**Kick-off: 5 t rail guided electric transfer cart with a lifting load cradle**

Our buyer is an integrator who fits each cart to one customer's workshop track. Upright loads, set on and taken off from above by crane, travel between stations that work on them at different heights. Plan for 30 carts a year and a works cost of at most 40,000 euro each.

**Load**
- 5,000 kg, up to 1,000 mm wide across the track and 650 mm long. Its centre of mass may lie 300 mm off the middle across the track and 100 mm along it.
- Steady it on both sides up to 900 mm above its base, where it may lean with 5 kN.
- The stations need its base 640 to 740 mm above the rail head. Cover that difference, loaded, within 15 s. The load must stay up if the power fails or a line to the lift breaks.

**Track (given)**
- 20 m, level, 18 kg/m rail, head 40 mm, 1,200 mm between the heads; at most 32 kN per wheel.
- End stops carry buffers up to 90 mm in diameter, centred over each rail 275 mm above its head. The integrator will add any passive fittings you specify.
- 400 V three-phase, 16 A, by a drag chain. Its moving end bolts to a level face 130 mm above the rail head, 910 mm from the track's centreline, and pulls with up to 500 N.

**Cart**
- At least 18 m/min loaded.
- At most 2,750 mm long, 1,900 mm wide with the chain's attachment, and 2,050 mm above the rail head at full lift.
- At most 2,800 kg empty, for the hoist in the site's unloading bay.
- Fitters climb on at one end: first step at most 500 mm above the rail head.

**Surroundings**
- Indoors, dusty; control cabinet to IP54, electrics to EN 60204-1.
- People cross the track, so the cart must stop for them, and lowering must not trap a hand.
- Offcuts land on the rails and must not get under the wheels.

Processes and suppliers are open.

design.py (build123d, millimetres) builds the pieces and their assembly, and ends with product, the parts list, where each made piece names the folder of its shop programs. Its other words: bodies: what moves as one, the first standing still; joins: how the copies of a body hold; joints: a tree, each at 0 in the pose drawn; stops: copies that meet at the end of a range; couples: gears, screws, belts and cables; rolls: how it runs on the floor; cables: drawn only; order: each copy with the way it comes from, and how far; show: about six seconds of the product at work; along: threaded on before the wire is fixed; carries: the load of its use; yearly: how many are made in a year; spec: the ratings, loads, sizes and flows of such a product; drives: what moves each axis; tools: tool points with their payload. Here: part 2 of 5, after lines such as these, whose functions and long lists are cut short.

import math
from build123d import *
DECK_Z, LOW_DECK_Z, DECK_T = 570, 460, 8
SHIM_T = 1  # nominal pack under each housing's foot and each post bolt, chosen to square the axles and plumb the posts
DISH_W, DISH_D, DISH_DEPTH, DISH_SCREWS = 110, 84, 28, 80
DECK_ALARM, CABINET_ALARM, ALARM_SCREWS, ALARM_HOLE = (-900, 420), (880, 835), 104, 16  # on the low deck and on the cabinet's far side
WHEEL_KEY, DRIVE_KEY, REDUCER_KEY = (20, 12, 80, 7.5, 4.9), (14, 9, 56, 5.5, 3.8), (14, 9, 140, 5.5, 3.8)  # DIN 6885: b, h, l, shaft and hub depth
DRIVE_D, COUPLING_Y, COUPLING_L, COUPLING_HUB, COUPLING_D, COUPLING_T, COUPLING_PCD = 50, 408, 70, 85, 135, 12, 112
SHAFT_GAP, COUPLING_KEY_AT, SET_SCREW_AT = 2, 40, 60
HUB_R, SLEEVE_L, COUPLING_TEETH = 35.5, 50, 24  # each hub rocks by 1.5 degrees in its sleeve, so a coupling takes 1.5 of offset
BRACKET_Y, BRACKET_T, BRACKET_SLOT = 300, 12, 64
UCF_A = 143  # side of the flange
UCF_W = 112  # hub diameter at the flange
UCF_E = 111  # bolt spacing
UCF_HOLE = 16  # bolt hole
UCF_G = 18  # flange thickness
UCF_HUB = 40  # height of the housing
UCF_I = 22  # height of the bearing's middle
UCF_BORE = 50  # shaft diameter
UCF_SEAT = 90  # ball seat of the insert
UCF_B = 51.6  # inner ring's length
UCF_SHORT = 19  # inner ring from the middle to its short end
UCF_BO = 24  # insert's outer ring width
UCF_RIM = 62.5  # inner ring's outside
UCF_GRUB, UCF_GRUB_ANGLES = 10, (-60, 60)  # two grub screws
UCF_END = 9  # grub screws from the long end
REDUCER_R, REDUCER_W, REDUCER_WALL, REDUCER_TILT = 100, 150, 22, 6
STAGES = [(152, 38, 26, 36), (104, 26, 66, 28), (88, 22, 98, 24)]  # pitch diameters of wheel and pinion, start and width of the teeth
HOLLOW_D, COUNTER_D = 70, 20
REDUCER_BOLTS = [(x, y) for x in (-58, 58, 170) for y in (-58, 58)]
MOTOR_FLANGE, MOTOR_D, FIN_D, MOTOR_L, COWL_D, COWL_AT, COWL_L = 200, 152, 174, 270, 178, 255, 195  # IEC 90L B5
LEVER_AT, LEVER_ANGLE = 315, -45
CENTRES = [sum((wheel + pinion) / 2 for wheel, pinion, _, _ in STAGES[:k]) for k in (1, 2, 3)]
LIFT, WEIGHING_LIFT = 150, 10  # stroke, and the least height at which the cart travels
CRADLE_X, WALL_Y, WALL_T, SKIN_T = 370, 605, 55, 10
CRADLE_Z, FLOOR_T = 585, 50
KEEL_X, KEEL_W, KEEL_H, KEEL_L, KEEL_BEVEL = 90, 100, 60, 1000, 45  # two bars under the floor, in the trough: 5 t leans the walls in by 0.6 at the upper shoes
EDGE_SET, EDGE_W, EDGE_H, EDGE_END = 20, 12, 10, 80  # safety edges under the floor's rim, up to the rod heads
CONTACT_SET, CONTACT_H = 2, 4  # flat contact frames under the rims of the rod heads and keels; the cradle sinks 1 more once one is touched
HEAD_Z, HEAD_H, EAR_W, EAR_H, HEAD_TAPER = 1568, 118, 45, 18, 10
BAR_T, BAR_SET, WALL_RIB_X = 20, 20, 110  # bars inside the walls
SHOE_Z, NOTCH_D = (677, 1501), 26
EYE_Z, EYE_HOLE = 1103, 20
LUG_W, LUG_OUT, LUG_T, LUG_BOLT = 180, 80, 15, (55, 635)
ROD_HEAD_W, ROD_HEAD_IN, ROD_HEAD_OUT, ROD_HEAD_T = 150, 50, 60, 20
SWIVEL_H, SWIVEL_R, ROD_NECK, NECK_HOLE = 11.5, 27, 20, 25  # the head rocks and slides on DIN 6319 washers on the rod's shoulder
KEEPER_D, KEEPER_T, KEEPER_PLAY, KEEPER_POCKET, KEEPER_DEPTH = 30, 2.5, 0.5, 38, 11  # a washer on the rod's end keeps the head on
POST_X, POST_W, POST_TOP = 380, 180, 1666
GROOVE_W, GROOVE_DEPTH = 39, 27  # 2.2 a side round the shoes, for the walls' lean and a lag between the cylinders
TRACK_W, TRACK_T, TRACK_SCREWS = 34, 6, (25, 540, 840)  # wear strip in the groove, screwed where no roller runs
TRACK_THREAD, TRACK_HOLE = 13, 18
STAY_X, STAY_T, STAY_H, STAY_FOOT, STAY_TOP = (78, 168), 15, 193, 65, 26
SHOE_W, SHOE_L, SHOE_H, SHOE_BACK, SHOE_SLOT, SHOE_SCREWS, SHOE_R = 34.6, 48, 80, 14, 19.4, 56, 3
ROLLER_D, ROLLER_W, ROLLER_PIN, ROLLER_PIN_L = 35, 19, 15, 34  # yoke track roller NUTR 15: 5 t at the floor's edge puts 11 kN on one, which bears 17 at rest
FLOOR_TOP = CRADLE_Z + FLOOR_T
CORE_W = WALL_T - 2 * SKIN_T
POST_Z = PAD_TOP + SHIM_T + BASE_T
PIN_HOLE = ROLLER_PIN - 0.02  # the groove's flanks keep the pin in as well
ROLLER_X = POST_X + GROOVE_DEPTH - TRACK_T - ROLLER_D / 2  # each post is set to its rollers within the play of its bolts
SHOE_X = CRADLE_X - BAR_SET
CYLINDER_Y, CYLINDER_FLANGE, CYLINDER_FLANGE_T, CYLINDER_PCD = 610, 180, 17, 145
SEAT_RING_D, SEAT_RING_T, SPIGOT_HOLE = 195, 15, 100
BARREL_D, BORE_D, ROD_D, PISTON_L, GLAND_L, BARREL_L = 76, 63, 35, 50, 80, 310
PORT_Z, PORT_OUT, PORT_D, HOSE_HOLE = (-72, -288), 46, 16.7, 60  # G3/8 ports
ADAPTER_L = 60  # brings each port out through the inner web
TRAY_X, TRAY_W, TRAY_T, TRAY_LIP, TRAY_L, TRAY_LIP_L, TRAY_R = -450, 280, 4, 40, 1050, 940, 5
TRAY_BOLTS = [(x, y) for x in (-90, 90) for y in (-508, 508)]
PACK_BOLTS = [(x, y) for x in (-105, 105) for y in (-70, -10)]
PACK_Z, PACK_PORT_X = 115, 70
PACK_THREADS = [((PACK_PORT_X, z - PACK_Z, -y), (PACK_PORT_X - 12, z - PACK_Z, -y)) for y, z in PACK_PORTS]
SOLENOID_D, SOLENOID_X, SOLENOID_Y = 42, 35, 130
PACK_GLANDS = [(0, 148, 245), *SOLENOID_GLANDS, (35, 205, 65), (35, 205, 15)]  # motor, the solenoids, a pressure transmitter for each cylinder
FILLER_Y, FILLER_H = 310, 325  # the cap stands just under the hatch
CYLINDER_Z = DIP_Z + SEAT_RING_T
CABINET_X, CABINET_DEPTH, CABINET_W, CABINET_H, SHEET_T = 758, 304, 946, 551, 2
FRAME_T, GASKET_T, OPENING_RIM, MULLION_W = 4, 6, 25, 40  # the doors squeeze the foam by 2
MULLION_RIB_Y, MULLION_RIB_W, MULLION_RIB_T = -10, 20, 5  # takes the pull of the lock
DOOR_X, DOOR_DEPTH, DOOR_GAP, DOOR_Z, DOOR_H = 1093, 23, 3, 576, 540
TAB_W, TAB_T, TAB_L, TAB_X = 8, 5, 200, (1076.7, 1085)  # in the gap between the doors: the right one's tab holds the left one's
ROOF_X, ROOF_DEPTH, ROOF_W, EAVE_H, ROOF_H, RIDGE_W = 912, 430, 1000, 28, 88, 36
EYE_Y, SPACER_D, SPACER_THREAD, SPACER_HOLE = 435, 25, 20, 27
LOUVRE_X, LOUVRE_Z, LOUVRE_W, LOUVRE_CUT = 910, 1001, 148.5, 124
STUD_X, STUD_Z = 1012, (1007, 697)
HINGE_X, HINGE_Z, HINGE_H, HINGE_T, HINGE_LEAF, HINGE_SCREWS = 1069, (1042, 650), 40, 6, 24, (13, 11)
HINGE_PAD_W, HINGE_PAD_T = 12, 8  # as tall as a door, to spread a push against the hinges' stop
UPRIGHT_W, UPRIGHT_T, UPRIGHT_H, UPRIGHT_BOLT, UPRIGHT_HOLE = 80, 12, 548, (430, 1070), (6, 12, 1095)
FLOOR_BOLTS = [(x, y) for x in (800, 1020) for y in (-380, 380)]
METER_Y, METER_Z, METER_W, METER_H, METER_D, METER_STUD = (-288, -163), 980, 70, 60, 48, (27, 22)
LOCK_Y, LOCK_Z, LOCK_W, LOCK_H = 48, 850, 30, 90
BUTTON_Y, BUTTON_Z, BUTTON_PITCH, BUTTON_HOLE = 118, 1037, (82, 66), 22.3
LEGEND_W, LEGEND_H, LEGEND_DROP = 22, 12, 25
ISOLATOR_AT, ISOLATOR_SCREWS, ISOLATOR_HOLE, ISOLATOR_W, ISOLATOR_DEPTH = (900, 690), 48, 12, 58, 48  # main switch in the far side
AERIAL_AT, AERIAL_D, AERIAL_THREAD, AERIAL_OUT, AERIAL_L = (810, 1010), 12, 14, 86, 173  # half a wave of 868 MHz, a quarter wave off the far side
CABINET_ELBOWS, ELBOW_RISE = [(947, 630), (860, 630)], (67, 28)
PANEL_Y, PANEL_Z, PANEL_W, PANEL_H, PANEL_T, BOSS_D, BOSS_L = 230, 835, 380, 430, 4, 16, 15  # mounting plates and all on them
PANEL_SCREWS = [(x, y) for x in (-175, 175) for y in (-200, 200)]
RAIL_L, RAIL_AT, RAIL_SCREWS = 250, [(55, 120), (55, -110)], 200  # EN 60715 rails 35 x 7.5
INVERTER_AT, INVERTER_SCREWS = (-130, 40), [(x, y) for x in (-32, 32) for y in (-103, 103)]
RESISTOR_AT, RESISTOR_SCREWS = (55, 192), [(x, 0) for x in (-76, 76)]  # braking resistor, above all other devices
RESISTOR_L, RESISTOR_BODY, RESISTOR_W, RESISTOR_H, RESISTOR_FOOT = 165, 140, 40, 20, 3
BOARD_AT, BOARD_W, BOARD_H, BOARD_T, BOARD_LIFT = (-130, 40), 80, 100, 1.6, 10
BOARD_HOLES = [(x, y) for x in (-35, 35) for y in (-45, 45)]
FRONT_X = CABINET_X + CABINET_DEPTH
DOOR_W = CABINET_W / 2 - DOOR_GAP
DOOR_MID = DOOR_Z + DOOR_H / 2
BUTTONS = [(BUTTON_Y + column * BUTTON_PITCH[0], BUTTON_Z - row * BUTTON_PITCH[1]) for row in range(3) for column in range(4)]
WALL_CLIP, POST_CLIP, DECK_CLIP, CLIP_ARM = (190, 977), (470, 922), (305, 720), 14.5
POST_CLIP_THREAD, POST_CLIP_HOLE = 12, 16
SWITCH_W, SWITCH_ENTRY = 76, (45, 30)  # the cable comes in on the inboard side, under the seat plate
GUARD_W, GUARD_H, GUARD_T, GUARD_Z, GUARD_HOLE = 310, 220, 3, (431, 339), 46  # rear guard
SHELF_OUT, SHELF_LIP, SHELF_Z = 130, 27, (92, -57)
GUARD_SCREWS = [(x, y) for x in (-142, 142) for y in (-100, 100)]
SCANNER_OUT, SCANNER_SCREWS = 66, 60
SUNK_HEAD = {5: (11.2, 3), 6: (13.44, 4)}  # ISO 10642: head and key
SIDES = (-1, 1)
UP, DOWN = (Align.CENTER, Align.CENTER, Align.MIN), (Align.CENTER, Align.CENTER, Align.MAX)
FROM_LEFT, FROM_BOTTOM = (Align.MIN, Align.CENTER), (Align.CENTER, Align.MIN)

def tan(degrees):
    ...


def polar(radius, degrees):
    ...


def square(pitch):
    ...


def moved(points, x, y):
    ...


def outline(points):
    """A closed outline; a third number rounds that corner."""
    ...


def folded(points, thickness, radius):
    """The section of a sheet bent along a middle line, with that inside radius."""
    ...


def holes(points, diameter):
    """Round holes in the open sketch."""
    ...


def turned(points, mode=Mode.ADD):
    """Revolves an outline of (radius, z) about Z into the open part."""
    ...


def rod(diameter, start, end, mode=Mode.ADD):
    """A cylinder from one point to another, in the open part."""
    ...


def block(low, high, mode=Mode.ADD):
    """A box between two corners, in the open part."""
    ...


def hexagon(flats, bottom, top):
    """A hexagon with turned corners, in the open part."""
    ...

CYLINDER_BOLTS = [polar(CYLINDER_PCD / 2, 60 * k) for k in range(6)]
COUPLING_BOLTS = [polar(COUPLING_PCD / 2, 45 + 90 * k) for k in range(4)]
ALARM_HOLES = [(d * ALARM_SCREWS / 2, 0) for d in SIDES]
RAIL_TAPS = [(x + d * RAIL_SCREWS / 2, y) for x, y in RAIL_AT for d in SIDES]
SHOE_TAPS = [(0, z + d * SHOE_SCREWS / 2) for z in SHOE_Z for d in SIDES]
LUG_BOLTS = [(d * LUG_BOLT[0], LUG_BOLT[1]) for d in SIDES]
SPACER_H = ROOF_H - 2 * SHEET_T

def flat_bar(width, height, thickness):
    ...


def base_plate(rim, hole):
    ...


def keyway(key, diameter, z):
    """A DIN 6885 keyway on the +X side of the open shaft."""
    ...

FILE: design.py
# ---------------------------------------------------------------- travel drive

DRIVE_HALF = COUPLING_Y - SHAFT_GAP
DRIVE_KEYS = [side * (COUPLING_Y - COUPLING_KEY_AT) for side in SIDES]
REDUCER_KEY_AT = BRACKET_Y - REDUCER_W / 2


def make_drive_shaft():
    with BuildPart() as shaft:
        Cylinder(DRIVE_D / 2, 2 * DRIVE_HALF)
        chamfer(shaft.edges().filter_by(GeomType.CIRCLE), 0.4)
        for z in DRIVE_KEYS:
            keyway(DRIVE_KEY, DRIVE_D, z)
        keyway(REDUCER_KEY, DRIVE_D, REDUCER_KEY_AT)
    return shaft.part


def keyed_bore(length):
    rod(DRIVE_D, (0, 0, 0), (0, 0, length), Mode.SUBTRACT)
    block((0, -DRIVE_KEY[0] / 2, 0), (DRIVE_D / 2 + DRIVE_KEY[4], DRIVE_KEY[0] / 2, length), Mode.SUBTRACT)


def make_coupling_half():  # the flanged sleeve, with inside teeth
    with BuildPart() as half:
        turned([(HUB_R + 1, 0), (COUPLING_D / 2, 0), (COUPLING_D / 2, COUPLING_T), (COUPLING_HUB / 2, COUPLING_T), (COUPLING_HUB / 2, SLEEVE_L), (HUB_R + 1, SLEEVE_L)])
        with BuildSketch():
            with PolarLocations(HUB_R + 1.3, COUPLING_TEETH):
                Rectangle(6, 4.7)
        extrude(amount=SLEEVE_L - 10, mode=Mode.SUBTRACT)
        with Locations(*COUPLING_BOLTS):
            Cylinder(5.25, COUPLING_T, align=UP, mode=Mode.SUBTRACT)
    return half.part


def make_coupling_hub():  # its teeth are crowned involutes, drawn straight
    with BuildPart() as hub:
        turned([(0, SHAFT_GAP), (HUB_R, SHAFT_GAP), (HUB_R, COUPLING_L), (0, COUPLING_L)])
        with BuildSketch(Plane.XY.offset(SLEEVE_L - 26)):
            with PolarLocations(HUB_R + 1, COUPLING_TEETH):
                Rectangle(6, 4.6)
        extrude(amount=14)
        keyed_bore(COUPLING_L)
        rod(8, (0, 0, SET_SCREW_AT), (HUB_R, 0, SET_SCREW_AT), Mode.SUBTRACT)
    return hub.part


def make_ucf_housing():
    with BuildPart() as housing:
        with BuildSketch():
            RectangleRounded(UCF_A, UCF_A, (UCF_A - UCF_E) / 2)
        extrude(amount=UCF_G)
        fillet(housing.edges().group_by(Axis.Z)[-1], 1.5)
        with Locations((0, 0, UCF_G)):
            Cone(UCF_W / 2 - 0.5, 0.46 * UCF_W, UCF_HUB - UCF_G, align=(Align.CENTER, Align.CENTER, Align.MIN))
        with Locations(Pos(0, 0, (UCF_G + UCF_HUB) / 2 + 1) * Rot(0, 0, -90) * Rot(0, 90, 0)):  # the grease nipple
            Cylinder(3.5, UCF_W / 2 + 4, align=(Align.CENTER, Align.CENTER, Align.MIN))
            Cylinder(2.2, UCF_W / 2 + 8, align=(Align.CENTER, Align.CENTER, Align.MIN))
        with Locations((0, 0, UCF_I)):
            Sphere(UCF_SEAT / 2 + 0.05, mode=Mode.SUBTRACT)  # the insert swivels in this seat
        with Locations((0, 0, UCF_I / 2)):
            Box(UCF_SEAT + 0.1, UCF_BO + 0.6, UCF_I, mode=Mode.SUBTRACT)  # the insert goes in here, turned on edge
        Cylinder(0.42 * UCF_A, 0.7 * UCF_G, mode=Mode.SUBTRACT)  # the back is hollow
        with GridLocations(UCF_E, UCF_E, 2, 2):
            Cylinder(UCF_HOLE / 2, 3 * UCF_G, mode=Mode.SUBTRACT)
    return housing.part


def make_ucf_outer_ring():
    with BuildPart() as ring:
        with Locations((0, 0, UCF_I)):
            Sphere(UCF_SEAT / 2)
            Cylinder(UCF_SEAT, UCF_BO, mode=Mode.INTERSECT)
            Cylinder(UCF_RIM / 2 + 0.05, UCF_BO, mode=Mode.SUBTRACT)
            with Locations((0, 0, -UCF_BO / 2), (0, 0, UCF_BO / 2)):
                Cylinder(0.2 * UCF_RIM + 0.3 * UCF_SEAT, 2.4, mode=Mode.SUBTRACT)  # the seals lie a little deep
    return ring.part


GRUB_AT = UCF_I - UCF_SHORT + UCF_B - UCF_END
GRUB_THREADS = [((*polar(UCF_RIM / 2, angle), GRUB_AT), (*polar(UCF_BORE / 2 - 1, angle), GRUB_AT)) for angle in UCF_GRUB_ANGLES]


def make_ucf_inner_ring():  # two grub screws lock it on the shaft
    start, end = UCF_I - UCF_SHORT, UCF_I - UCF_SHORT + UCF_B
    with BuildPart() as ring:
        turned([(UCF_BORE / 2, start), (UCF_RIM / 2, start), (UCF_RIM / 2, end), (UCF_BORE / 2, end)])
        chamfer(ring.edges().filter_by(GeomType.CIRCLE), 0.6)
        for mouth, bore in GRUB_THREADS:
            rod(UCF_GRUB, mouth, bore, Mode.SUBTRACT)
    return ring.part


def make_reducer_case():
    motor = CENTRES[2]
    with BuildPart() as case:
        with BuildSketch():
            with Locations((motor / 2, 0)):
                RectangleRounded(motor + 2 * REDUCER_R - 10, 2 * REDUCER_R, 45)
        extrude(amount=REDUCER_W)
        fillet(case.edges().group_by(Axis.Z)[0] + case.edges().group_by(Axis.Z)[-1], 6)
        with BuildSketch(Plane.XY.offset(REDUCER_WALL)):
            with Locations((motor / 2, 0)):
                RectangleRounded(motor + 2 * REDUCER_R - 30, 2 * REDUCER_R - 20, 38)
        extrude(amount=REDUCER_W - 2 * REDUCER_WALL, mode=Mode.SUBTRACT)
        rod(HOLLOW_D + 0.1, (0, 0, 0), (0, 0, REDUCER_W), Mode.SUBTRACT)
        for x in CENTRES[:2]:
            rod(COUNTER_D + 0.1, (x, 0, 8), (x, 0, REDUCER_W - 8), Mode.SUBTRACT)
        rod(40, (motor, 0, REDUCER_W / 2), (motor, 0, REDUCER_W), Mode.SUBTRACT)
        with Locations(*REDUCER_BOLTS):
            Cylinder(6, REDUCER_WALL - 2, align=UP, mode=Mode.SUBTRACT)
    return case.part


def gear(stage, pinion, shift=0):
    """A wheel or pinion of the reducer at its pitch circle, in the open part."""
    start, width = STAGES[stage][2:]
    rod(STAGES[stage][pinion] - 0.2, (0, 0, start - shift), (0, 0, start + width - shift))


def make_reducer_output():
    with BuildPart() as output:
        Cylinder(HOLLOW_D / 2, REDUCER_W, align=UP)
        rod(HOLLOW_D + 10, (0, 0, REDUCER_WALL + 0.1), (0, 0, REDUCER_W - REDUCER_WALL - 0.1), Mode.ADD)
        gear(0, 0)
        keyed_bore(REDUCER_W)
    return output.part


def countershaft(stage):
    with BuildPart() as shaft:
        rod(COUNTER_D, (0, 0, 8.1), (0, 0, REDUCER_W - 8.1))
        gear(stage, 1)
        gear(stage + 1, 0)
    return shaft.part


def make_motor_frame():
    with BuildPart() as frame:
        turned([(12.55, 0), (MOTOR_FLANGE / 2, 0), (MOTOR_FLANGE / 2, 12), (66, 14), (66, 30), (MOTOR_D / 2, 40), (MOTOR_D / 2, MOTOR_L - 15), (COWL_D / 2 - 1.5, MOTOR_L - 15), (COWL_D / 2 - 1.5, MOTOR_L - 5),
                (66, MOTOR_L), (12.55, MOTOR_L), (12.55, MOTOR_L - 20), (68, MOTOR_L - 20), (68, 45), (12.55, 25)])
        with BuildSketch(Plane.XY.offset(45)):
            with PolarLocations(FIN_D / 2 - 7, 19, start_angle=45, angular_range=270, endpoint=True):
                Rectangle(14, 3)
        extrude(amount=MOTOR_L - 65)
        with BuildSketch(Plane((70, 0, 192), x_dir=(0, 0, 1), z_dir=(1, 0, 0))):  # terminal box with the brake rectifier
            RectangleRounded(116, 88, 10)
        extrude(amount=52)
        with BuildSketch(Plane((122, 0, 192), x_dir=(0, 0, 1), z_dir=(1, 0, 0))):
            RectangleRounded(124, 96, 12)
        extrude(amount=20, taper=15)
        for y, z in [(y, 192 + z) for y in (-38, 38) for z in (-52, 52)]:  # the lid's corner bosses and screw heads
            rod(16, (112, y, z), (136, y, z))
            rod(9, (136, y, z), (140, y, z))
        rod(26, (100, 0, 112), (100, 0, 135))
    return frame.part


def make_motor_stator():
    with BuildPart() as stator:
        turned([(45, 80), (50, 80), (50, 58, 6), (64, 58, 6), (64, 80), (68, 80), (68, 215), (64, 215), (64, 237, 6), (50, 237, 6), (50, 215), (45, 215)])
    return stator.part


def make_motor_rotor():
    with BuildPart() as rotor:
        turned([(0, -30), (10, -30), (10, -10), (12.5, -10), (12.5, 26), (16, 27), (16, 80), (44.6, 80), (44.6, 215), (16, 215), (16, MOTOR_L - 20.2), (12.5, MOTOR_L - 20.2), (12.5, MOTOR_L + 110), (5, MOTOR_L + 110), (5, MOTOR_L + 150), (0, MOTOR_L + 150)])
        gear(2, 1, REDUCER_W)
        rod(150, (0, 0, MOTOR_L + 100), (0, 0, MOTOR_L + 103))  # fan
        with Locations((0, 0, MOTOR_L + 88)):
            with PolarLocations(50, 8):
                Box(48, 2, 24)
    return rotor.part


def make_motor_brake():
    with BuildPart() as brake:
        turned([(13, MOTOR_L), (64, MOTOR_L), (64, MOTOR_L + 12), (58, MOTOR_L + 12), (58, MOTOR_L + 20), (64, MOTOR_L + 20), (64, MOTOR_L + 62), (13, MOTOR_L + 62)])
        rod(10, (*polar(60, LEVER_ANGLE), LEVER_AT), (*polar(105, LEVER_ANGLE), LEVER_AT))  # hand release
        rod(20, (*polar(102, LEVER_ANGLE), LEVER_AT), (*polar(135, LEVER_ANGLE), LEVER_AT))
    return brake.part


def make_motor_encoder():
    end = COWL_AT + COWL_L - 1.5
    with BuildPart() as encoder:
        turned([(5.05, MOTOR_L + 120), (29, MOTOR_L + 120), (29, end), (0, end), (0, MOTOR_L + 152), (5.05, MOTOR_L + 152)])
    return encoder.part


def make_motor_cowl():
    r, end = COWL_D / 2, COWL_AT + COWL_L
    with BuildPart() as cowl:
        turned([(r - 1.5, COWL_AT), (r, COWL_AT), (r, end, 22), (0, end), (0, end - 1.5), (r - 1.5, end - 1.5, 20.5)])
        with BuildSketch(Plane.XY.offset(end - 2)):
            for radius, count in ((38, 14), (51, 20), (64, 26)):
                with PolarLocations(radius, count):
                    Circle(4)
        extrude(amount=3, mode=Mode.SUBTRACT)
        rod(16, (*polar(80, LEVER_ANGLE), LEVER_AT), (*polar(100, LEVER_ANGLE), LEVER_AT), Mode.SUBTRACT)
    return cowl.part


# ---------------------------------------------------------------- cradle and posts

def make_cradle_floor():
    with BuildPart() as floor:
        with BuildSketch():
            Rectangle(2 * CRADLE_X, 2 * (WALL_Y - SKIN_T))
        extrude(amount=FLOOR_T)
    return floor.part


def make_floor_keel():
    reach = KEEL_H / 2 * tan(KEEL_BEVEL)
    with BuildPart() as keel:
        extrude(Plane.XZ * outline([(sx * (KEEL_L / 2 + up * reach), up * KEEL_H / 2) for sx, up in ((-1, -1), (1, -1), (1, 1), (-1, 1))]), KEEL_W / 2, both=True)
    return keel.part


EDGE_X, EDGE_Y = CRADLE_X - EDGE_SET - EDGE_W / 2, WALL_Y - EDGE_SET - EDGE_W / 2
KEEL_SOLE = KEEL_L - KEEL_H * tan(KEEL_BEVEL)
ROD_HEAD_Y = CYLINDER_Y + (ROD_HEAD_OUT - ROD_HEAD_IN) / 2


def make_safety_edge():  # across one end of the floor and back under both walls
    with BuildPart() as edge:
        extrude(folded([(EDGE_END, -EDGE_Y), (EDGE_X, -EDGE_Y), (EDGE_X, EDGE_Y), (EDGE_END, EDGE_Y)], EDGE_W, EDGE_W), -EDGE_H)
    return edge.part


def contact_frame(length, width):
    """A flat contact strip, joined to a frame that lies under the rim of a face of that size."""
    length, width = length - 2 * CONTACT_SET, width - 2 * CONTACT_SET
    with BuildPart() as frame:
        with BuildSketch():
            RectangleRounded(length, width, 4)
            Rectangle(length - 2 * EDGE_W, width - 2 * EDGE_W, mode=Mode.SUBTRACT)
        extrude(amount=-CONTACT_H)
    return frame.part


def make_head_edge():
    return contact_frame(ROD_HEAD_W, ROD_HEAD_IN + ROD_HEAD_OUT)


def make_keel_edge():
    return contact_frame(KEEL_SOLE, KEEL_W)


def wall_skin(bottom, eye, taps):
    with BuildPart() as skin:
        with BuildSketch():
            with Locations((0, bottom)):
                Rectangle(2 * CRADLE_X, HEAD_Z - bottom, align=FROM_BOTTOM)
            holes([(sx * CRADLE_X, z) for sx in SIDES for z in SHOE_Z], NOTCH_D)  # the guide shoes are greased here
            holes([(0, EYE_Z)], eye)
            if taps:
                holes(taps, 5)
        extrude(amount=SKIN_T / 2, both=True)
    return skin.part


def make_outer_skin():
    return wall_skin(CRADLE_Z, EYE_HOLE, [WALL_CLIP])


def make_inner_skin():
    return wall_skin(FLOOR_TOP, 12, [])


def make_edge_bar():
    with BuildPart() as bar:
        with BuildSketch():
            with Locations((0, FLOOR_TOP)):
                Rectangle(CORE_W, HEAD_Z - FLOOR_TOP, align=FROM_BOTTOM)
            holes(SHOE_TAPS, 8)
        extrude(amount=-BAR_T)
    return bar.part


def make_wall_rib():  # stops short of the head, so that the wall breathes
    return flat_bar(CORE_W, HEAD_Z - FLOOR_TOP - 20, BAR_T)


def make_wall_head():
    top = HEAD_H + EAR_H
    with BuildPart() as head:
        extrude(Plane.YZ * outline([(0, 0), (WALL_T, 0), (WALL_T - top * tan(HEAD_TAPER), top), (0, top)]), CRADLE_X, both=True)
        block((EAR_W - CRADLE_X, 0, HEAD_H), (CRADLE_X - EAR_W, WALL_T, top), Mode.SUBTRACT)
    return head.part


def make_lift_lug():
    with BuildPart() as lug:
        with BuildSketch():
            add(outline([(-LUG_W / 2, WALL_Y), (LUG_W / 2, WALL_Y), (LUG_W / 2, WALL_Y + LUG_OUT, 4), (-LUG_W / 2, WALL_Y + LUG_OUT, 4)]))
            holes(LUG_BOLTS, 13.5)
        extrude(amount=LUG_T)
    return lug.part


def make_rod_head():
    with BuildPart() as head:
        with BuildSketch():
            with Locations((0, ROD_HEAD_Y)):
                RectangleRounded(ROD_HEAD_W, ROD_HEAD_IN + ROD_HEAD_OUT, 5)
            holes([(0, CYLINDER_Y)], NECK_HOLE)
            holes(LUG_BOLTS, 12)
        extrude(amount=ROD_HEAD_T)
        with Locations((0, CYLINDER_Y, ROD_HEAD_T)):
            Cylinder(KEEPER_POCKET / 2, KEEPER_DEPTH, align=DOWN, mode=Mode.SUBTRACT)
    return head.part


def make_guide_shoe():
    with BuildPart() as shoe:
        with BuildSketch():
            RectangleRounded(SHOE_H, SHOE_W, SHOE_R)
        extrude(amount=SHOE_L)
        block((-SHOE_H, -SHOE_SLOT / 2, SHOE_BACK), (SHOE_H, SHOE_SLOT / 2, SHOE_L), Mode.SUBTRACT)
        with Locations(*[(d * SHOE_SCREWS / 2, 0) for d in SIDES]):
            Cylinder(4.5, SHOE_BACK, align=UP, mode=Mode.SUBTRACT)
        rod(PIN_HOLE, (0, -SHOE_W, ROLLER_X - SHOE_X), (0, SHOE_W, ROLLER_X - SHOE_X), Mode.SUBTRACT)
    return shoe.part


def make_roller_hub():
    side = ROLLER_W / 2
    with BuildPart() as hub:
        turned([(ROLLER_PIN / 2, -side), (13, -side), (13, 2 - side), (11, 2 - side), (11, side - 2), (13, side - 2), (13, side), (ROLLER_PIN / 2, side)])
    return hub.part


def make_roller_tyre():
    with BuildPart() as tyre:
        turned([(13.1, -9), (ROLLER_D / 2, -9, 0.6), (ROLLER_D / 2, 9, 0.6), (13.1, 9), (13.1, 7.45), (11.05, 7.45), (11.05, -7.45), (13.1, -7.45)])
    return tyre.part


POST_CLIP_TAP = (POST_CLIP[0] - POST_X, POST_CLIP[1] - POST_Z)


def make_post():
    with BuildPart() as post:
        with BuildSketch():
            Rectangle(POST_W, WALL_T, align=FROM_LEFT)
            Rectangle(2 * GROOVE_DEPTH, GROOVE_W, mode=Mode.SUBTRACT)
        extrude(amount=POST_TOP - POST_Z)
        for z in TRACK_SCREWS:
            rod(6, (GROOVE_DEPTH, 0, z), (GROOVE_DEPTH + TRACK_THREAD, 0, z), Mode.SUBTRACT)
            rod(5, (GROOVE_DEPTH, 0, z), (GROOVE_DEPTH + TRACK_HOLE, 0, z), Mode.SUBTRACT)
    return post.part


def make_roller_track():
    with BuildPart() as track:
        with BuildSketch():
            Rectangle(TRACK_W, POST_TOP - POST_Z, align=FROM_BOTTOM)
        extrude(amount=TRACK_T)
        with Locations(*[(0, y, TRACK_T) for y in TRACK_SCREWS]):
            CounterSinkHole(3.3, SUNK_HEAD[6][0] / 2, TRACK_T, 90)
    return track.part


def make_clip_post():
    """A front post, with an M5 hole for the conduit clip in each face."""
    x, z = POST_CLIP_TAP
    with BuildPart() as post:
        add(make_post())
        for side in SIDES:
            rod(5, (x, side * WALL_T / 2, z), (x, side * (WALL_T / 2 - POST_CLIP_THREAD), z), Mode.SUBTRACT)
            rod(4.2, (x, side * WALL_T / 2, z), (x, side * (WALL_T / 2 - POST_CLIP_HOLE), z), Mode.SUBTRACT)
    return post.part


def make_post_foot():
    return base_plate(0, 18)


def make_post_shim():
    with BuildPart() as shim:
        with BuildSketch():
            RectangleRounded(50, 50, 3)
            with Locations((25, 0)):
                SlotCenterToCenter(50, 17, mode=Mode.SUBTRACT)
        extrude(amount=SHIM_T)
    return shim.part


def make_post_stay():
    with BuildPart() as stay:
        extrude(outline([(0, 0), (STAY_FOOT, 0), (STAY_FOOT, 25), (STAY_TOP, STAY_H, 4), (0, STAY_H)]), STAY_T / 2, both=True)
    return stay.part


# ---------------------------------------------------------------- hydraulics

PISTON_Z = -GLAND_L - LIFT - PISTON_L
ROD_TOP = CRADLE_Z - ROD_HEAD_T - SWIVEL_H - CYLINDER_Z
ROD_END = CRADLE_Z - KEEPER_DEPTH + KEEPER_PLAY - CYLINDER_Z
SWIVEL_CENTRE = -18.6  # of the washers' sphere, from the rod's shoulder


def make_cylinder_barrel():
    bore, guide, flange = BORE_D / 2, ROD_D / 2 + 0.05, CYLINDER_FLANGE / 2
    with BuildPart() as barrel:
        turned([(0, -BARREL_L), (BARREL_D / 2, -BARREL_L, 4), (BARREL_D / 2, -SEAT_RING_T), (SPIGOT_HOLE / 2 - 1, -SEAT_RING_T), (SPIGOT_HOLE / 2, 1 - SEAT_RING_T), (SPIGOT_HOLE / 2, 0), (flange, 0), (flange, CYLINDER_FLANGE_T, 2),
                (36, CYLINDER_FLANGE_T), (35, CYLINDER_FLANGE_T + 2), (guide, CYLINDER_FLANGE_T + 2), (guide, 15 - GLAND_L), (25, 15 - GLAND_L), (25, -GLAND_L), (bore, -GLAND_L), (bore, PISTON_Z), (20, PISTON_Z), (20, PISTON_Z - 15), (0, PISTON_Z - 15)])
        for z in PORT_Z:
            rod(28, (33, 0, z), (PORT_OUT, 0, z))
            rod(PORT_D, (PORT_OUT - 12, 0, z), (PORT_OUT, 0, z), Mode.SUBTRACT)
            rod(8, (19, 0, z), (PORT_OUT, 0, z), Mode.SUBTRACT)
        with Locations(*[(y, x) for x, y in CYLINDER_BOLTS]):
            Cylinder(6.75, CYLINDER_FLANGE_T, align=UP, mode=Mode.SUBTRACT)
    return barrel.part


def make_cylinder_rod():
    with BuildPart() as piston:
        turned([(0, PISTON_Z), (BORE_D / 2 - 0.05, PISTON_Z), (BORE_D / 2 - 0.05, PISTON_Z + PISTON_L), (ROD_D / 2, PISTON_Z + PISTON_L), (ROD_D / 2, ROD_TOP),
                (ROD_NECK / 2, ROD_TOP), (ROD_NECK / 2, ROD_END - 0.5), (ROD_NECK / 2 - 0.5, ROD_END), (5, ROD_END), (5, ROD_END - 20), (0, ROD_END - 20)])
    return piston.part


def make_ball_washer():  # DIN 6319 C 21
    with BuildPart() as ball:
        turned([(10.5, 0), (18, 0), (18, SWIVEL_H), (10.5, SWIVEL_H)])
        with Locations((0, 0, SWIVEL_CENTRE)):
            Sphere(SWIVEL_R, mode=Mode.INTERSECT)
    return ball.part


def make_seat_washer():  # DIN 6319 G 23.2
    with BuildPart() as seat:
        turned([(11.6, SWIVEL_H - 8), (25, SWIVEL_H - 8), (25, SWIVEL_H), (11.6, SWIVEL_H)])
        with Locations((0, 0, SWIVEL_CENTRE)):
            Sphere(SWIVEL_R, mode=Mode.SUBTRACT)
    return seat.part


def make_port_adapter():
    with BuildPart() as adapter:
        turned([(0, -11), (PORT_D / 2, -11), (PORT_D / 2, 0), (10.5, 0), (10.5, ADAPTER_L - 16), (0, ADAPTER_L - 16)])
        hexagon(22, ADAPTER_L - 16, ADAPTER_L)
        rod(PORT_D, (0, 0, ADAPTER_L - 12), (0, 0, ADAPTER_L), Mode.SUBTRACT)
        rod(8, (0, 0, -11), (0, 0, ADAPTER_L), Mode.SUBTRACT)
    return adapter.part


HOSE_END_L = 50


def make_hose_end():
    with BuildPart() as end:
        turned([(0, -11), (PORT_D / 2, -11), (PORT_D / 2, 0), (8, 12), (8, 18), (10, 19), (10, HOSE_END_L), (0, HOSE_END_L)])
        hexagon(22, 0, 12)
        rod(8, (0, 0, -11), (0, 0, HOSE_END_L), Mode.SUBTRACT)
    return end.part


def make_pump_tray():
    side, floor = (TRAY_W - TRAY_T) / 2, -TRAY_T / 2
    with BuildPart() as tray:
        extrude(Plane.XZ * folded([(-side, TRAY_LIP), (-side, floor), (side, floor), (side, TRAY_LIP)], TRAY_T, TRAY_R), TRAY_LIP_L / 2, both=True)
        with BuildSketch():
            RectangleRounded(TRAY_W - 50, TRAY_L, 10)
        extrude(amount=-TRAY_T)
        for points, diameter in ((TRAY_BOLTS, 11), (PACK_BOLTS, 9)):
            with Locations(*points):
                Cylinder(diameter / 2, TRAY_T, align=DOWN, mode=Mode.SUBTRACT)
    return tray.part

def make_power_pack():  # motor, valve block with flow divider, and gear pump in its tank
    with BuildPart() as pack:
        block((-120, -PACK_Z, -10), (120, 8 - PACK_Z, 90))
        block((-80, 8 - PACK_Z, -10), (80, 85, 90))
        block((-PACK_PORT_X, 85, -5), (PACK_PORT_X, 170, 85))
        rod(SOLENOID_D, (-SOLENOID_X, SOLENOID_Y, -5), (-SOLENOID_X, SOLENOID_Y, -70))  # raise valve's solenoid
        for side in SIDES:  # lower valves' solenoids
            rod(SOLENOID_D, (side * SOLENOID_X, SOLENOID_Y, 85), (side * SOLENOID_X, SOLENOID_Y, 150))
        turned([(0, 90), (70, 90), (70, 102), (MOTOR_D / 2, 120), (MOTOR_D / 2, 300), (FIN_D / 2, 300), (FIN_D / 2, 380, 20), (0, 380)])  # motor
        with BuildSketch(Plane.XY.offset(125)):
            with PolarLocations(FIN_D / 2 - 7, 13, start_angle=135, angular_range=270, endpoint=True):
                Rectangle(14, 3)
        extrude(amount=170)
        block((-45, 70, 200), (45, 130, 290))  # terminal box
        for x, y, z in PACK_GLANDS:
            rod(18, (x, y - 22, z), (x, y, z))
        rod(70, (0, 0, -10), (0, 0, -110))  # gear pump
        turned([(60, -10), (62, -10), (62, -25), (95, -35), (95, -370, 20), (0, -370), (0, -368), (93, -368, 18), (93, -37), (60, -27)])  # tank
        rod(36, (0, 90, -FILLER_Y), (0, FILLER_H - 25, -FILLER_Y))  # filler neck, and its cap with breather and dipstick
        rod(50, (0, FILLER_H - 25, -FILLER_Y), (0, FILLER_H, -FILLER_Y))
        rod(30, (0, 80, -FILLER_Y), (0, FILLER_H - 25, -FILLER_Y), Mode.SUBTRACT)
        for x, _, z in PACK_GLANDS[-2:]:  # pressure transmitters, between the seat valves and the cylinders
            rod(27, (x, 170, z), (x, 190, z))
        rod(24, (-35, 170, 40), (-35, 200, 40))  # knob for lowering by hand, which opens both lower valves
        for x, y in PACK_BOLTS:
            rod(9, (x, -PACK_Z, -y), (x, 8 - PACK_Z, -y), Mode.SUBTRACT)
        for start, end in PACK_THREADS:
            rod(PORT_D, start, end, Mode.SUBTRACT)
    return pack.part


# ---------------------------------------------------------------- cabinet

def make_cabinet_upright():
    with BuildPart() as upright:
        with BuildSketch():
            with Locations(((CABINET_W - UPRIGHT_W) / 2, DECK_Z)):
                Rectangle(UPRIGHT_W, UPRIGHT_H, align=FROM_BOTTOM)
            holes([UPRIGHT_BOLT], 8)
        extrude(amount=UPRIGHT_T / 2, both=True)
        diameter, depth, z = UPRIGHT_HOLE
        rod(diameter, (CABINET_W / 2, z, 0), (CABINET_W / 2 - depth, z, 0), Mode.SUBTRACT)
        with Locations(Plane((CABINET_W / 2 - depth, z, 0), z_dir=(-1, 0, 0))):  # the drill's point
            Cone(diameter / 2, 0, diameter / 2 / tan(59), align=UP, mode=Mode.SUBTRACT)
    return upright.part


def hinge_screws(way):
    """x and z of the hinge screws in the cabinet (-1) or in a door (1)."""
    return [(HINGE_X + way * HINGE_SCREWS[0], z + d * HINGE_SCREWS[1]) for z in HINGE_Z for d in SIDES]


def make_cabinet_shell():
    back, side = CABINET_X + SHEET_T / 2, (CABINET_W - SHEET_T) / 2
    with BuildPart() as shell:
        extrude(Pos(0, 0, DECK_Z) * folded([(FRONT_X, -side), (back, -side), (back, side), (FRONT_X, side)], SHEET_T, SHEET_T), CABINET_H)
        with BuildSketch(Plane.XZ):
            with Locations((LOUVRE_X, LOUVRE_Z)):
                Rectangle(LOUVRE_CUT, LOUVRE_CUT)
            with Locations(*[(STUD_X, z) for z in STUD_Z], *hinge_screws(-1)):
                Circle(2.75)
        extrude(amount=CABINET_W, both=True, mode=Mode.SUBTRACT)
        with BuildSketch(Plane.XZ):  # far side: aerial, alarm and main switch
            for points, diameter in (([AERIAL_AT], AERIAL_D + 0.5), ([CABINET_ALARM], ALARM_HOLE), (moved(ALARM_HOLES, *CABINET_ALARM), 6.6), ([ISOLATOR_AT], ISOLATOR_HOLE), (moved(square(ISOLATOR_SCREWS), *ISOLATOR_AT), 4.5)):
                with Locations(*points):
                    Circle(diameter / 2)
        extrude(amount=-CABINET_W, mode=Mode.SUBTRACT)
        for x, z in CABINET_ELBOWS:
            rod(32.5, (x, 0, z), (x, -CABINET_W, z), Mode.SUBTRACT)
        for way in SIDES:
            rod(9, (CABINET_X, way * UPRIGHT_BOLT[0], UPRIGHT_BOLT[1]), (FRONT_X, way * UPRIGHT_BOLT[0], UPRIGHT_BOLT[1]), Mode.SUBTRACT)
    return shell.part


def make_hinge_pad():
    with BuildPart() as pad:
        with BuildSketch():
            Rectangle(HINGE_PAD_W, DOOR_H - 2 * SHEET_T)
            holes([(0, z - DOOR_MID) for _, z in hinge_screws(1)], 5)
        extrude(amount=HINGE_PAD_T)
    return pad.part


def make_cabinet_floor():
    back, side = CABINET_X + SHEET_T, CABINET_W / 2 - SHEET_T
    with BuildPart() as floor:
        with BuildSketch():
            add(outline([(back, -side, 3), (FRONT_X, -side), (FRONT_X, side), (back, side, 3)]))
            holes(FLOOR_BOLTS, 9)
        extrude(amount=SHEET_T)
    return floor.part


def door_opening(thickness):
    width = (CABINET_W - MULLION_W) / 2 - OPENING_RIM
    with BuildPart() as frame:
        with BuildSketch():
            Rectangle(CABINET_W, CABINET_H)
            with GridLocations(width + MULLION_W, 0, 2, 1):
                RectangleRounded(width, CABINET_H - 2 * OPENING_RIM, 8, mode=Mode.SUBTRACT)
        extrude(amount=thickness)
    return frame.part


def make_door_frame():
    return door_opening(FRAME_T)


def make_door_gasket():
    return door_opening(GASKET_T)


def make_mullion_rib():
    return flat_bar(MULLION_RIB_W, CABINET_H - SHEET_T, MULLION_RIB_T)


def make_cabinet_top():
    with BuildPart() as top:
        with BuildSketch():
            Rectangle(ROOF_DEPTH - 2 * SHEET_T, ROOF_W - 2 * SHEET_T)
            holes([(0, side * EYE_Y) for side in SIDES], 5)
            holes([(25 - ROOF_DEPTH / 2, 0)], 10)  # the roof vents and drains under its rear eave, outside the cabinet
        extrude(amount=SHEET_T)
    return top.part


def roof_line(inset):
    """The roof's section, that far inside its outer face."""
    pitch = math.degrees(math.atan2(ROOF_H - EAVE_H, (ROOF_DEPTH - RIDGE_W) / 2))
    half = [(RIDGE_W / 2 - inset * tan(pitch / 2), ROOF_H - inset), (ROOF_DEPTH / 2 - inset, EAVE_H - inset * tan(45 - pitch / 2)), (ROOF_DEPTH / 2 - inset, 0)]
    return [(-x, z) for x, z in half[::-1]] + half


def make_roof():
    with BuildPart() as roof:
        extrude(Plane.XZ * folded(roof_line(SHEET_T / 2), SHEET_T, SHEET_T), ROOF_W / 2, both=True)
        with Locations(*[(0, side * EYE_Y) for side in SIDES]):
            Cylinder(5.5, ROOF_H, align=UP, mode=Mode.SUBTRACT)
    return roof.part


def make_roof_gable():
    with BuildPart() as gable:
        extrude(outline([(x, z, SHEET_T) if z else (x, z) for x, z in roof_line(SHEET_T)]), SHEET_T / 2, both=True)
    return gable.part


def tapped_pillar(diameter, length, thread, depth):
    with BuildPart() as pillar:
        Cylinder(diameter / 2, length, align=UP)
        chamfer(pillar.edges().filter_by(GeomType.CIRCLE), 0.5)
        rod(thread, (0, 0, length - depth), (0, 0, length), Mode.SUBTRACT)
    return pillar.part


def make_roof_spacer():  # carries a lifting eye
    with BuildPart() as spacer:
        add(tapped_pillar(SPACER_D, SPACER_H, 10, SPACER_THREAD))
        rod(8.5, (0, 0, SPACER_H - SPACER_HOLE), (0, 0, SPACER_H), Mode.SUBTRACT)
    return spacer.part


def make_panel_boss():
    return tapped_pillar(BOSS_D, BOSS_L, 6, BOSS_L)


def door(side):
    """A pan whose face is z = 0, with X across the cart and Y up. It hangs on that side."""
    # Its corners are welded shut and dressed, so that the rim seals all round; they are drawn as bent
    half = SHEET_T / 2
    bend = 2 * SHEET_T
    near, far, low, high = side * (DOOR_GAP + half), side * (CABINET_W / 2 - half), DOOR_Z + half, DOOR_Z + DOOR_H - half
    with BuildPart() as pan:
        across = folded([(near, -DOOR_DEPTH), (near, -half), (far, -half), (far, -DOOR_DEPTH)], SHEET_T, SHEET_T)
        extrude(Plane.XZ.offset(-DOOR_MID) * across, DOOR_H / 2 - bend, both=True)
        upright = folded([(low, -DOOR_DEPTH), (low, -half), (high, -half), (high, -DOOR_DEPTH)], SHEET_T, SHEET_T)
        extrude(Plane.YZ.offset((near + far) / 2) * upright, DOOR_W / 2 - bend, both=True)
        for x, z in hinge_screws(1):
            rod(5.5, (far - 5, z, x - DOOR_X), (far + 5, z, x - DOOR_X), Mode.SUBTRACT)
    return pan.part


METER_STUDS = [(d * METER_STUD[0], -METER_STUD[1]) for d in SIDES]


def make_left_door():
    with BuildPart() as left:
        add(door(-1))
        with BuildSketch():
            with Locations(*[(y, METER_Z) for y in METER_Y]):
                Circle(METER_D / 2 + 0.5)
                with Locations(*METER_STUDS):
                    Circle(1.7)
        extrude(amount=-SHEET_T, mode=Mode.SUBTRACT)
    return left.part


def make_right_door():
    with BuildPart() as right:
        add(door(1))
        with BuildSketch():
            with Locations(*BUTTONS, (LOCK_Y, LOCK_Z)):
                Circle(BUTTON_HOLE / 2)
        extrude(amount=-SHEET_T, mode=Mode.SUBTRACT)
    return right.part


def make_door_tab():
    return flat_bar(TAB_W, TAB_L, TAB_T)


def hinge_leaf(way):
    """Pin along Z; the leaves lie along X, from y = 0 down to the sheet. The fixed leaf (-1) carries the pin."""
    half, middle = HINGE_H / 2, HINGE_H / 5
    with BuildPart() as leaf:
        with BuildSketch(Plane.XZ):
            with Locations((way * (HINGE_LEAF + 5.5) / 2, 0)):
                RectangleRounded(HINGE_LEAF - 5.5, HINGE_H, 2)
        extrude(amount=HINGE_T)
        for low, high in ([(0.1 - middle, middle - 0.1)] if way > 0 else [(-half, -middle), (middle, half)]):
            rod(10, (0, 0, low), (0, 0, high))
            block((min(0, way * 8), -HINGE_T + 1.5, low), (max(0, way * 8), 0, high))
        rod(4 if way < 0 else 4.1, (0, 0, -half), (0, 0, half), Mode.ADD if way < 0 else Mode.SUBTRACT)
        with Locations(*[Plane((way * HINGE_SCREWS[0], 0, d * HINGE_SCREWS[1]), z_dir=(0, 1, 0)) for d in SIDES]):
            CounterSinkHole(2.75, 5.6, HINGE_T, 90)
    return leaf.part


CAM_AT, CAM_T, CAM_RAMP = DOOR_X - FRONT_X, 4, 3.4


def make_lock_case():
    with BuildPart() as case:
        with BuildSketch():
            SlotOverall(LOCK_H, LOCK_W, rotation=90)
        extrude(amount=4, taper=20)
        Cylinder(11, 20, align=DOWN)
        Cylinder(6.05, 50, mode=Mode.SUBTRACT)
    return case.part


def make_lock_handle():
    with BuildPart() as handle:
        with BuildSketch(Plane.XY.offset(4.1)):
            SlotOverall(LOCK_H - 20, 16, rotation=90)
        extrude(amount=6, taper=15)
        rod(11, (0, -25, 8), (0, -25, 11))  # key cylinder
        block((-0.8, -28.5, 7), (0.8, -21.5, 11), Mode.SUBTRACT)
        rod(12, (0, 0, 5), (0, 0, -20.1))
        rod(15, (0, 0, -20.1), (0, 0, -CAM_AT))
        block((-4, -4, -CAM_AT - CAM_T), (4, 4, -CAM_AT))
        rod(5, (0, 0, -CAM_AT - CAM_T), (0, 0, -CAM_AT + 9), Mode.SUBTRACT)
    return handle.part


def make_lock_cam():
    with BuildPart() as cam:
        with BuildSketch():
            with Locations((-16, 0)):
                SlotOverall(52, 20)
            Rectangle(8, 8, mode=Mode.SUBTRACT)
        extrude(amount=-CAM_T)
        for d in SIDES:  # ramps that draw the door in against its gasket
            extrude(Plane.YZ.offset(-12) * outline([(d, 0), (d * 10, 0), (d * 10, -CAM_RAMP)]), 40, dir=(-1, 0, 0), mode=Mode.SUBTRACT)
    return cam.part


def ring_nut(thread, flats, height):
    with BuildPart() as nut:
        hexagon(flats, 0, height)
        Cylinder(thread / 2, height, align=UP, mode=Mode.SUBTRACT)
    return nut.part


def make_eye_bolt():
    with BuildPart() as eye:
        turned([(0, -17), (4, -17), (5, -16), (5, 0), (12.5, 0), (12.5, 3.6), (3, 8), (0, 8)])
        with Locations(Location((0, 0, 22.5), (90, 0, 0))):
            Torus(17.5, 5)
    return eye.part


def louvre(depth):
    """A filter louvre that snaps into a square cut-out, and reaches that deep behind it."""
    with BuildPart() as vent:
        with BuildSketch():
            RectangleRounded(LOUVRE_W, LOUVRE_W, 3)
        extrude(amount=4)
        for k in range(12):
            y = (k - 6) * 12 + 0.5
            extrude(Plane.YZ * outline([(y, 4), (y + 11, 4), (y + 1.5, 11), (y, 11)]), LOUVRE_W / 2 - 2, both=True)
        Box(LOUVRE_CUT - 0.2, LOUVRE_CUT - 0.2, depth, align=DOWN)
        Box(LOUVRE_CUT - 4, LOUVRE_CUT - 4, depth, align=DOWN, mode=Mode.SUBTRACT)
        edge = LOUVRE_CUT / 2
        for d in SIDES:  # barbs
            extrude(Plane.XZ * outline([(d * (edge - 1), -SHEET_T), (d * (edge + 0.5), -SHEET_T), (d * (edge - 1), -SHEET_T - 8)]), 15, both=True)
        with Locations((0, -1)):
            with GridLocations(0, 12, 1, 9):
                Box(LOUVRE_CUT - 6, 3, 12, mode=Mode.SUBTRACT)
    return vent.part


def make_filter_fan():
    with BuildPart() as fan:
        add(louvre(18))
        block((-60.5, -60.5, -56), (60.5, 60.5, -17))
        rod(114, (0, 0, -56), (0, 0, -17), Mode.SUBTRACT)
        rod(50, (0, 0, -56), (0, 0, -22))
        with Locations((0, 0, -54)):
            with PolarLocations(0, 2, angular_range=180):
                Box(118, 6, 4)
        for radius in (32, 40, 48):  # finger guard
            turned([(radius, -56), (radius + 2, -56), (radius + 2, -54), (radius, -54)])
    return fan.part


def make_meter():
    with BuildPart() as meter:
        with BuildSketch():
            RectangleRounded(METER_W, METER_H, 3)
        extrude(amount=12, taper=4)
        block((4 - METER_W / 2, -8, 11), (METER_W / 2 - 4, METER_H / 2 - 4, 12), Mode.SUBTRACT)  # window
        rod(7, (0, -18, 12), (0, -18, 13))
        Cylinder(METER_D / 2, 38, align=DOWN)
        with Locations(*METER_STUDS):
            Cylinder(1.5, 10, align=DOWN)
    return meter.part


BLOCK_DEPTH, LAMP_DEPTH = 50, 42


def make_switch_body():
    """The body of a one-piece 22 mm switch, with its contacts and terminals."""
    with BuildPart() as body:
        turned([(0, -BLOCK_DEPTH), (10, -BLOCK_DEPTH), (10, -14), (11, -14), (11, 0), (14.75, 0), (14.75, 11, 2), (11.5, 11), (11.5, 3), (0, 3)])
    return body.part


def make_button_cap():
    with BuildPart() as cap:
        turned([(0, 3), (11.4, 3), (11.4, 12, 1), (0, 12)])
    return cap.part


def make_mushroom():
    with BuildPart() as head:
        turned([(0, 3), (11.4, 3), (11.4, 16), (15, 16), (15, 31, 5), (0, 33)])
    return head.part


def make_selector_knob():
    with BuildPart() as knob:
        turned([(0, 3), (11.4, 3), (11.4, 13), (0, 13)])
        with BuildSketch(Plane.XY.offset(13)):
            SlotOverall(27, 8, rotation=90)
        extrude(amount=12, taper=5)
    return knob.part


def make_key_barrel():
    with BuildPart() as barrel:
        turned([(0, 3), (11.4, 3), (11.4, 14, 1), (0, 14)])
        block((-1, -4, 14), (1, 4, 22))
        rod(22, (-1, 0, 31), (1, 0, 31))
    return barrel.part


def make_lamp():
    with BuildPart() as lamp:
        turned([(0, -LAMP_DEPTH), (9, -LAMP_DEPTH), (9, -28), (11, -28), (11, 0), (14.5, 0), (14.5, 14, 3), (0, 15)])
    return lamp.part


def make_legend_plate():
    with BuildPart() as plate:
        with BuildSketch():
            RectangleRounded(LEGEND_W, LEGEND_H, 1.5)
        extrude(amount=1)
    return plate.part


def make_main_switch():  # behind the sheet
    with BuildPart() as switch:
        with BuildSketch(Plane.XY.offset(-SHEET_T)):
            RectangleRounded(ISOLATOR_W, ISOLATOR_W, 4)
        extrude(amount=-ISOLATOR_DEPTH)
        for (x, y), diameter in [((0, 0), 8), *((p, 4) for p in square(ISOLATOR_SCREWS))]:
            rod(diameter, (x, y, 0), (x, y, -14), Mode.SUBTRACT)
    return switch.part


def make_main_switch_plate():
    with BuildPart() as plate:
        with BuildSketch():
            RectangleRounded(64, 64, 3)
            holes([(0, 0)], 8)
            holes(square(ISOLATOR_SCREWS), 4.5)
        extrude(amount=4)
    return plate.part


def make_main_switch_knob():
    with BuildPart() as knob:
        turned([(0, -12), (3.95, -12), (3.95, 4), (22, 4), (22, 12, 2), (0, 12)])
        with BuildSketch(Plane.XY.offset(12)):
            SlotOverall(44, 11, rotation=90)
        extrude(amount=20, taper=3)
        rod(8, (-6, 10, 22), (6, 10, 22), Mode.SUBTRACT)  # for a padlock
    return knob.part


def mounting_plate(taps, diameter):
    with BuildPart() as plate:
        with BuildSketch():
            RectangleRounded(PANEL_W, PANEL_H, 5)
            holes(PANEL_SCREWS, 7)
            holes(RAIL_TAPS, 4)
            holes(taps, diameter)
        extrude(amount=PANEL_T)
    return plate.part


def make_power_panel():
    return mounting_plate(moved(INVERTER_SCREWS, *INVERTER_AT) + moved(RESISTOR_SCREWS, *RESISTOR_AT), 4)


def make_control_panel():
    return mounting_plate(moved(BOARD_HOLES, *BOARD_AT), 3)


def make_din_rail():
    half = [(13.5, 0), (13.5, 6.5), (17.5, 6.5), (17.5, 7.5), (12.5, 7.5), (12.5, 1)]
    with BuildPart() as rail:
        extrude(Plane.YZ * outline(half + [(-y, z) for y, z in half[::-1]]), RAIL_L / 2, both=True)
        with GridLocations(RAIL_SCREWS, 0, 2, 1):
            Cylinder(2.25, 4, mode=Mode.SUBTRACT)
    return rail.part


def rail_device(width, height, depth, poles):
    """A housing that clips on an EN 60715 rail, with a row of terminals on each shoulder. Its top is z = depth."""
    half = [(17, 6.5), (17, 5), (height / 2, 5), (height / 2, 0.7 * depth), (22.5, 0.7 * depth), (22.5, depth)]
    with BuildPart() as device:
        extrude(Plane.YZ * outline([(0, 7.5), (17.5, 7.5), (17.5, 6.5)] + half + [(-y, z) for y, z in half[::-1]] + [(-17.5, 6.5), (-17.5, 7.5)]), width / 2, both=True)
        with Locations((0, 0, 0.7 * depth)):
            with GridLocations(width / poles, height / 2 + 22.5, poles, 2):
                Cylinder(min(2.5, width / poles / 3), 4, align=DOWN, mode=Mode.SUBTRACT)
    return device.part


def make_inverter():
    with BuildPart() as inverter:
        with BuildSketch():
            RectangleRounded(90, 220, 4)
            holes(INVERTER_SCREWS, 4.5)
        extrude(amount=3)
        block((-45, -92, 3), (45, 92, 150))
        with Locations((0, 0, 25)):
            with GridLocations(10, 0, 8, 1):
                Box(6, 184, 38, mode=Mode.SUBTRACT)  # heat sink
        block((-30, 20, 150), (30, 80, 154))  # keypad
    return inverter.part


def make_braking_resistor():
    with BuildPart() as resistor:
        with BuildSketch():
            RectangleRounded(RESISTOR_L, RESISTOR_W, 3)
            holes(RESISTOR_SCREWS, 4.5)
        extrude(amount=RESISTOR_FOOT)
        Box(RESISTOR_BODY, RESISTOR_W, RESISTOR_H, align=UP)
        with Locations((0, 0, RESISTOR_H)):
            with GridLocations(0, 5, 1, 7):
                Box(RESISTOR_BODY, 2, 2, align=DOWN, mode=Mode.SUBTRACT)  # cooling ribs
    return resistor.part


def make_valve_board():
    with BuildPart() as board:
        with BuildSketch():
            RectangleRounded(BOARD_W, BOARD_H, 2)
            holes(BOARD_HOLES, 3.2)
        extrude(amount=BOARD_T)
    return board.part


def make_board_standoff():
    with BuildPart() as standoff:
        hexagon(5.5, 0, BOARD_LIFT)
        Cylinder(1.5, 6, align=DOWN)
        rod(3, (0, 0, BOARD_LIFT - 6), (0, 0, BOARD_LIFT), Mode.SUBTRACT)
    return standoff.part


# ---------------------------------------------------------------- sensors, stops and wiring

def make_guard_back():
    with BuildPart() as back:
        with BuildSketch():
            RectangleRounded(GUARD_W, GUARD_H, 3)
            holes([(0, 0)], GUARD_HOLE)
            holes(GUARD_SCREWS, 6.6)
        extrude(amount=GUARD_T)
    return back.part


def make_guard_roof():
    """A tray, lips down, whose top is z = 0; it stands out along Y."""
    half, bend = SHEET_T / 2, 2 * SHEET_T
    side, front = GUARD_W / 2 - half, SHELF_OUT - half
    with BuildPart() as shelf:
        extrude(Plane.XZ * folded([(-side, -SHELF_LIP), (-side, -half), (side, -half), (side, -SHELF_LIP)], SHEET_T, SHEET_T), SHELF_OUT - bend, dir=(0, 1, 0))
        extrude(Plane.YZ * folded([(0, -half), (front, -half), (front, -SHELF_LIP)], SHEET_T, SHEET_T), GUARD_W / 2 - bend, both=True)
    return shelf.part


SCANNER_TAPS = [(d * SCANNER_SCREWS / 2, SCANNER_OUT) for d in SIDES]


def make_guard_shelf():
    with BuildPart() as shelf:
        add(make_guard_roof())
        with Locations(*SCANNER_TAPS):
            Cylinder(2.75, SHEET_T, align=DOWN, mode=Mode.SUBTRACT)
    return shelf.part


SCANNER_W, SCANNER_BASE = 104, 62


def make_scanner_base():
    with BuildPart() as base:
        with BuildSketch():
            RectangleRounded(SCANNER_W + 16, SCANNER_W, 22)
        extrude(amount=SCANNER_BASE, taper=6)
        with GridLocations(SCANNER_SCREWS, 0, 2, 1):
            Cylinder(2.5, 12, align=UP, mode=Mode.SUBTRACT)
    return base.part


def make_scanner_hood():
    with BuildPart() as hood:
        turned([(0, SCANNER_BASE), (36, SCANNER_BASE), (48, 104), (50, 104), (50, 114, 4), (0, 114)])
    return hood.part


DISH_FLOOR = SHEET_T - DISH_DEPTH


def make_stop_dish():
    r, corner = DISH_D / 2, DISH_W / 2 - 4
    with BuildPart() as dish:
        with BuildSketch() as sketch:
            with BuildLine():
                for k in range(4):
                    ThreePointArc(polar(corner * math.sqrt(2), 90 * k - 45), polar(DISH_W / 2 + 2, 90 * k), polar(corner * math.sqrt(2), 90 * k + 45))
            make_face()
            fillet(sketch.vertices(), 16)
            holes(square(DISH_SCREWS), 5.5)
        extrude(amount=3)
        turned([(0, 0), (r, 0), (r - 6, -DISH_DEPTH, 6), (0, -DISH_DEPTH)])
        turned([(0, 3), (r - 1.5, 3), (r - 8, DISH_FLOOR, 4), (BUTTON_HOLE / 2, DISH_FLOOR), (BUTTON_HOLE / 2, -DISH_DEPTH), (0, -DISH_DEPTH)], Mode.SUBTRACT)
    return dish.part


def make_stop_disc():
    return washer(BUTTON_HOLE, 56, 1)


PLUNGER_Y, PLUNGER_D, PLUNGER_BOOT, BOOT_TOP, PLUNGER_STROKE = -24, 16, 56, 62, 25
SWITCH_THREADS = [((d * SWITCH_W / 2, *SWITCH_ENTRY), (d * (SWITCH_W / 2 - 10), *SWITCH_ENTRY)) for d in SIDES]
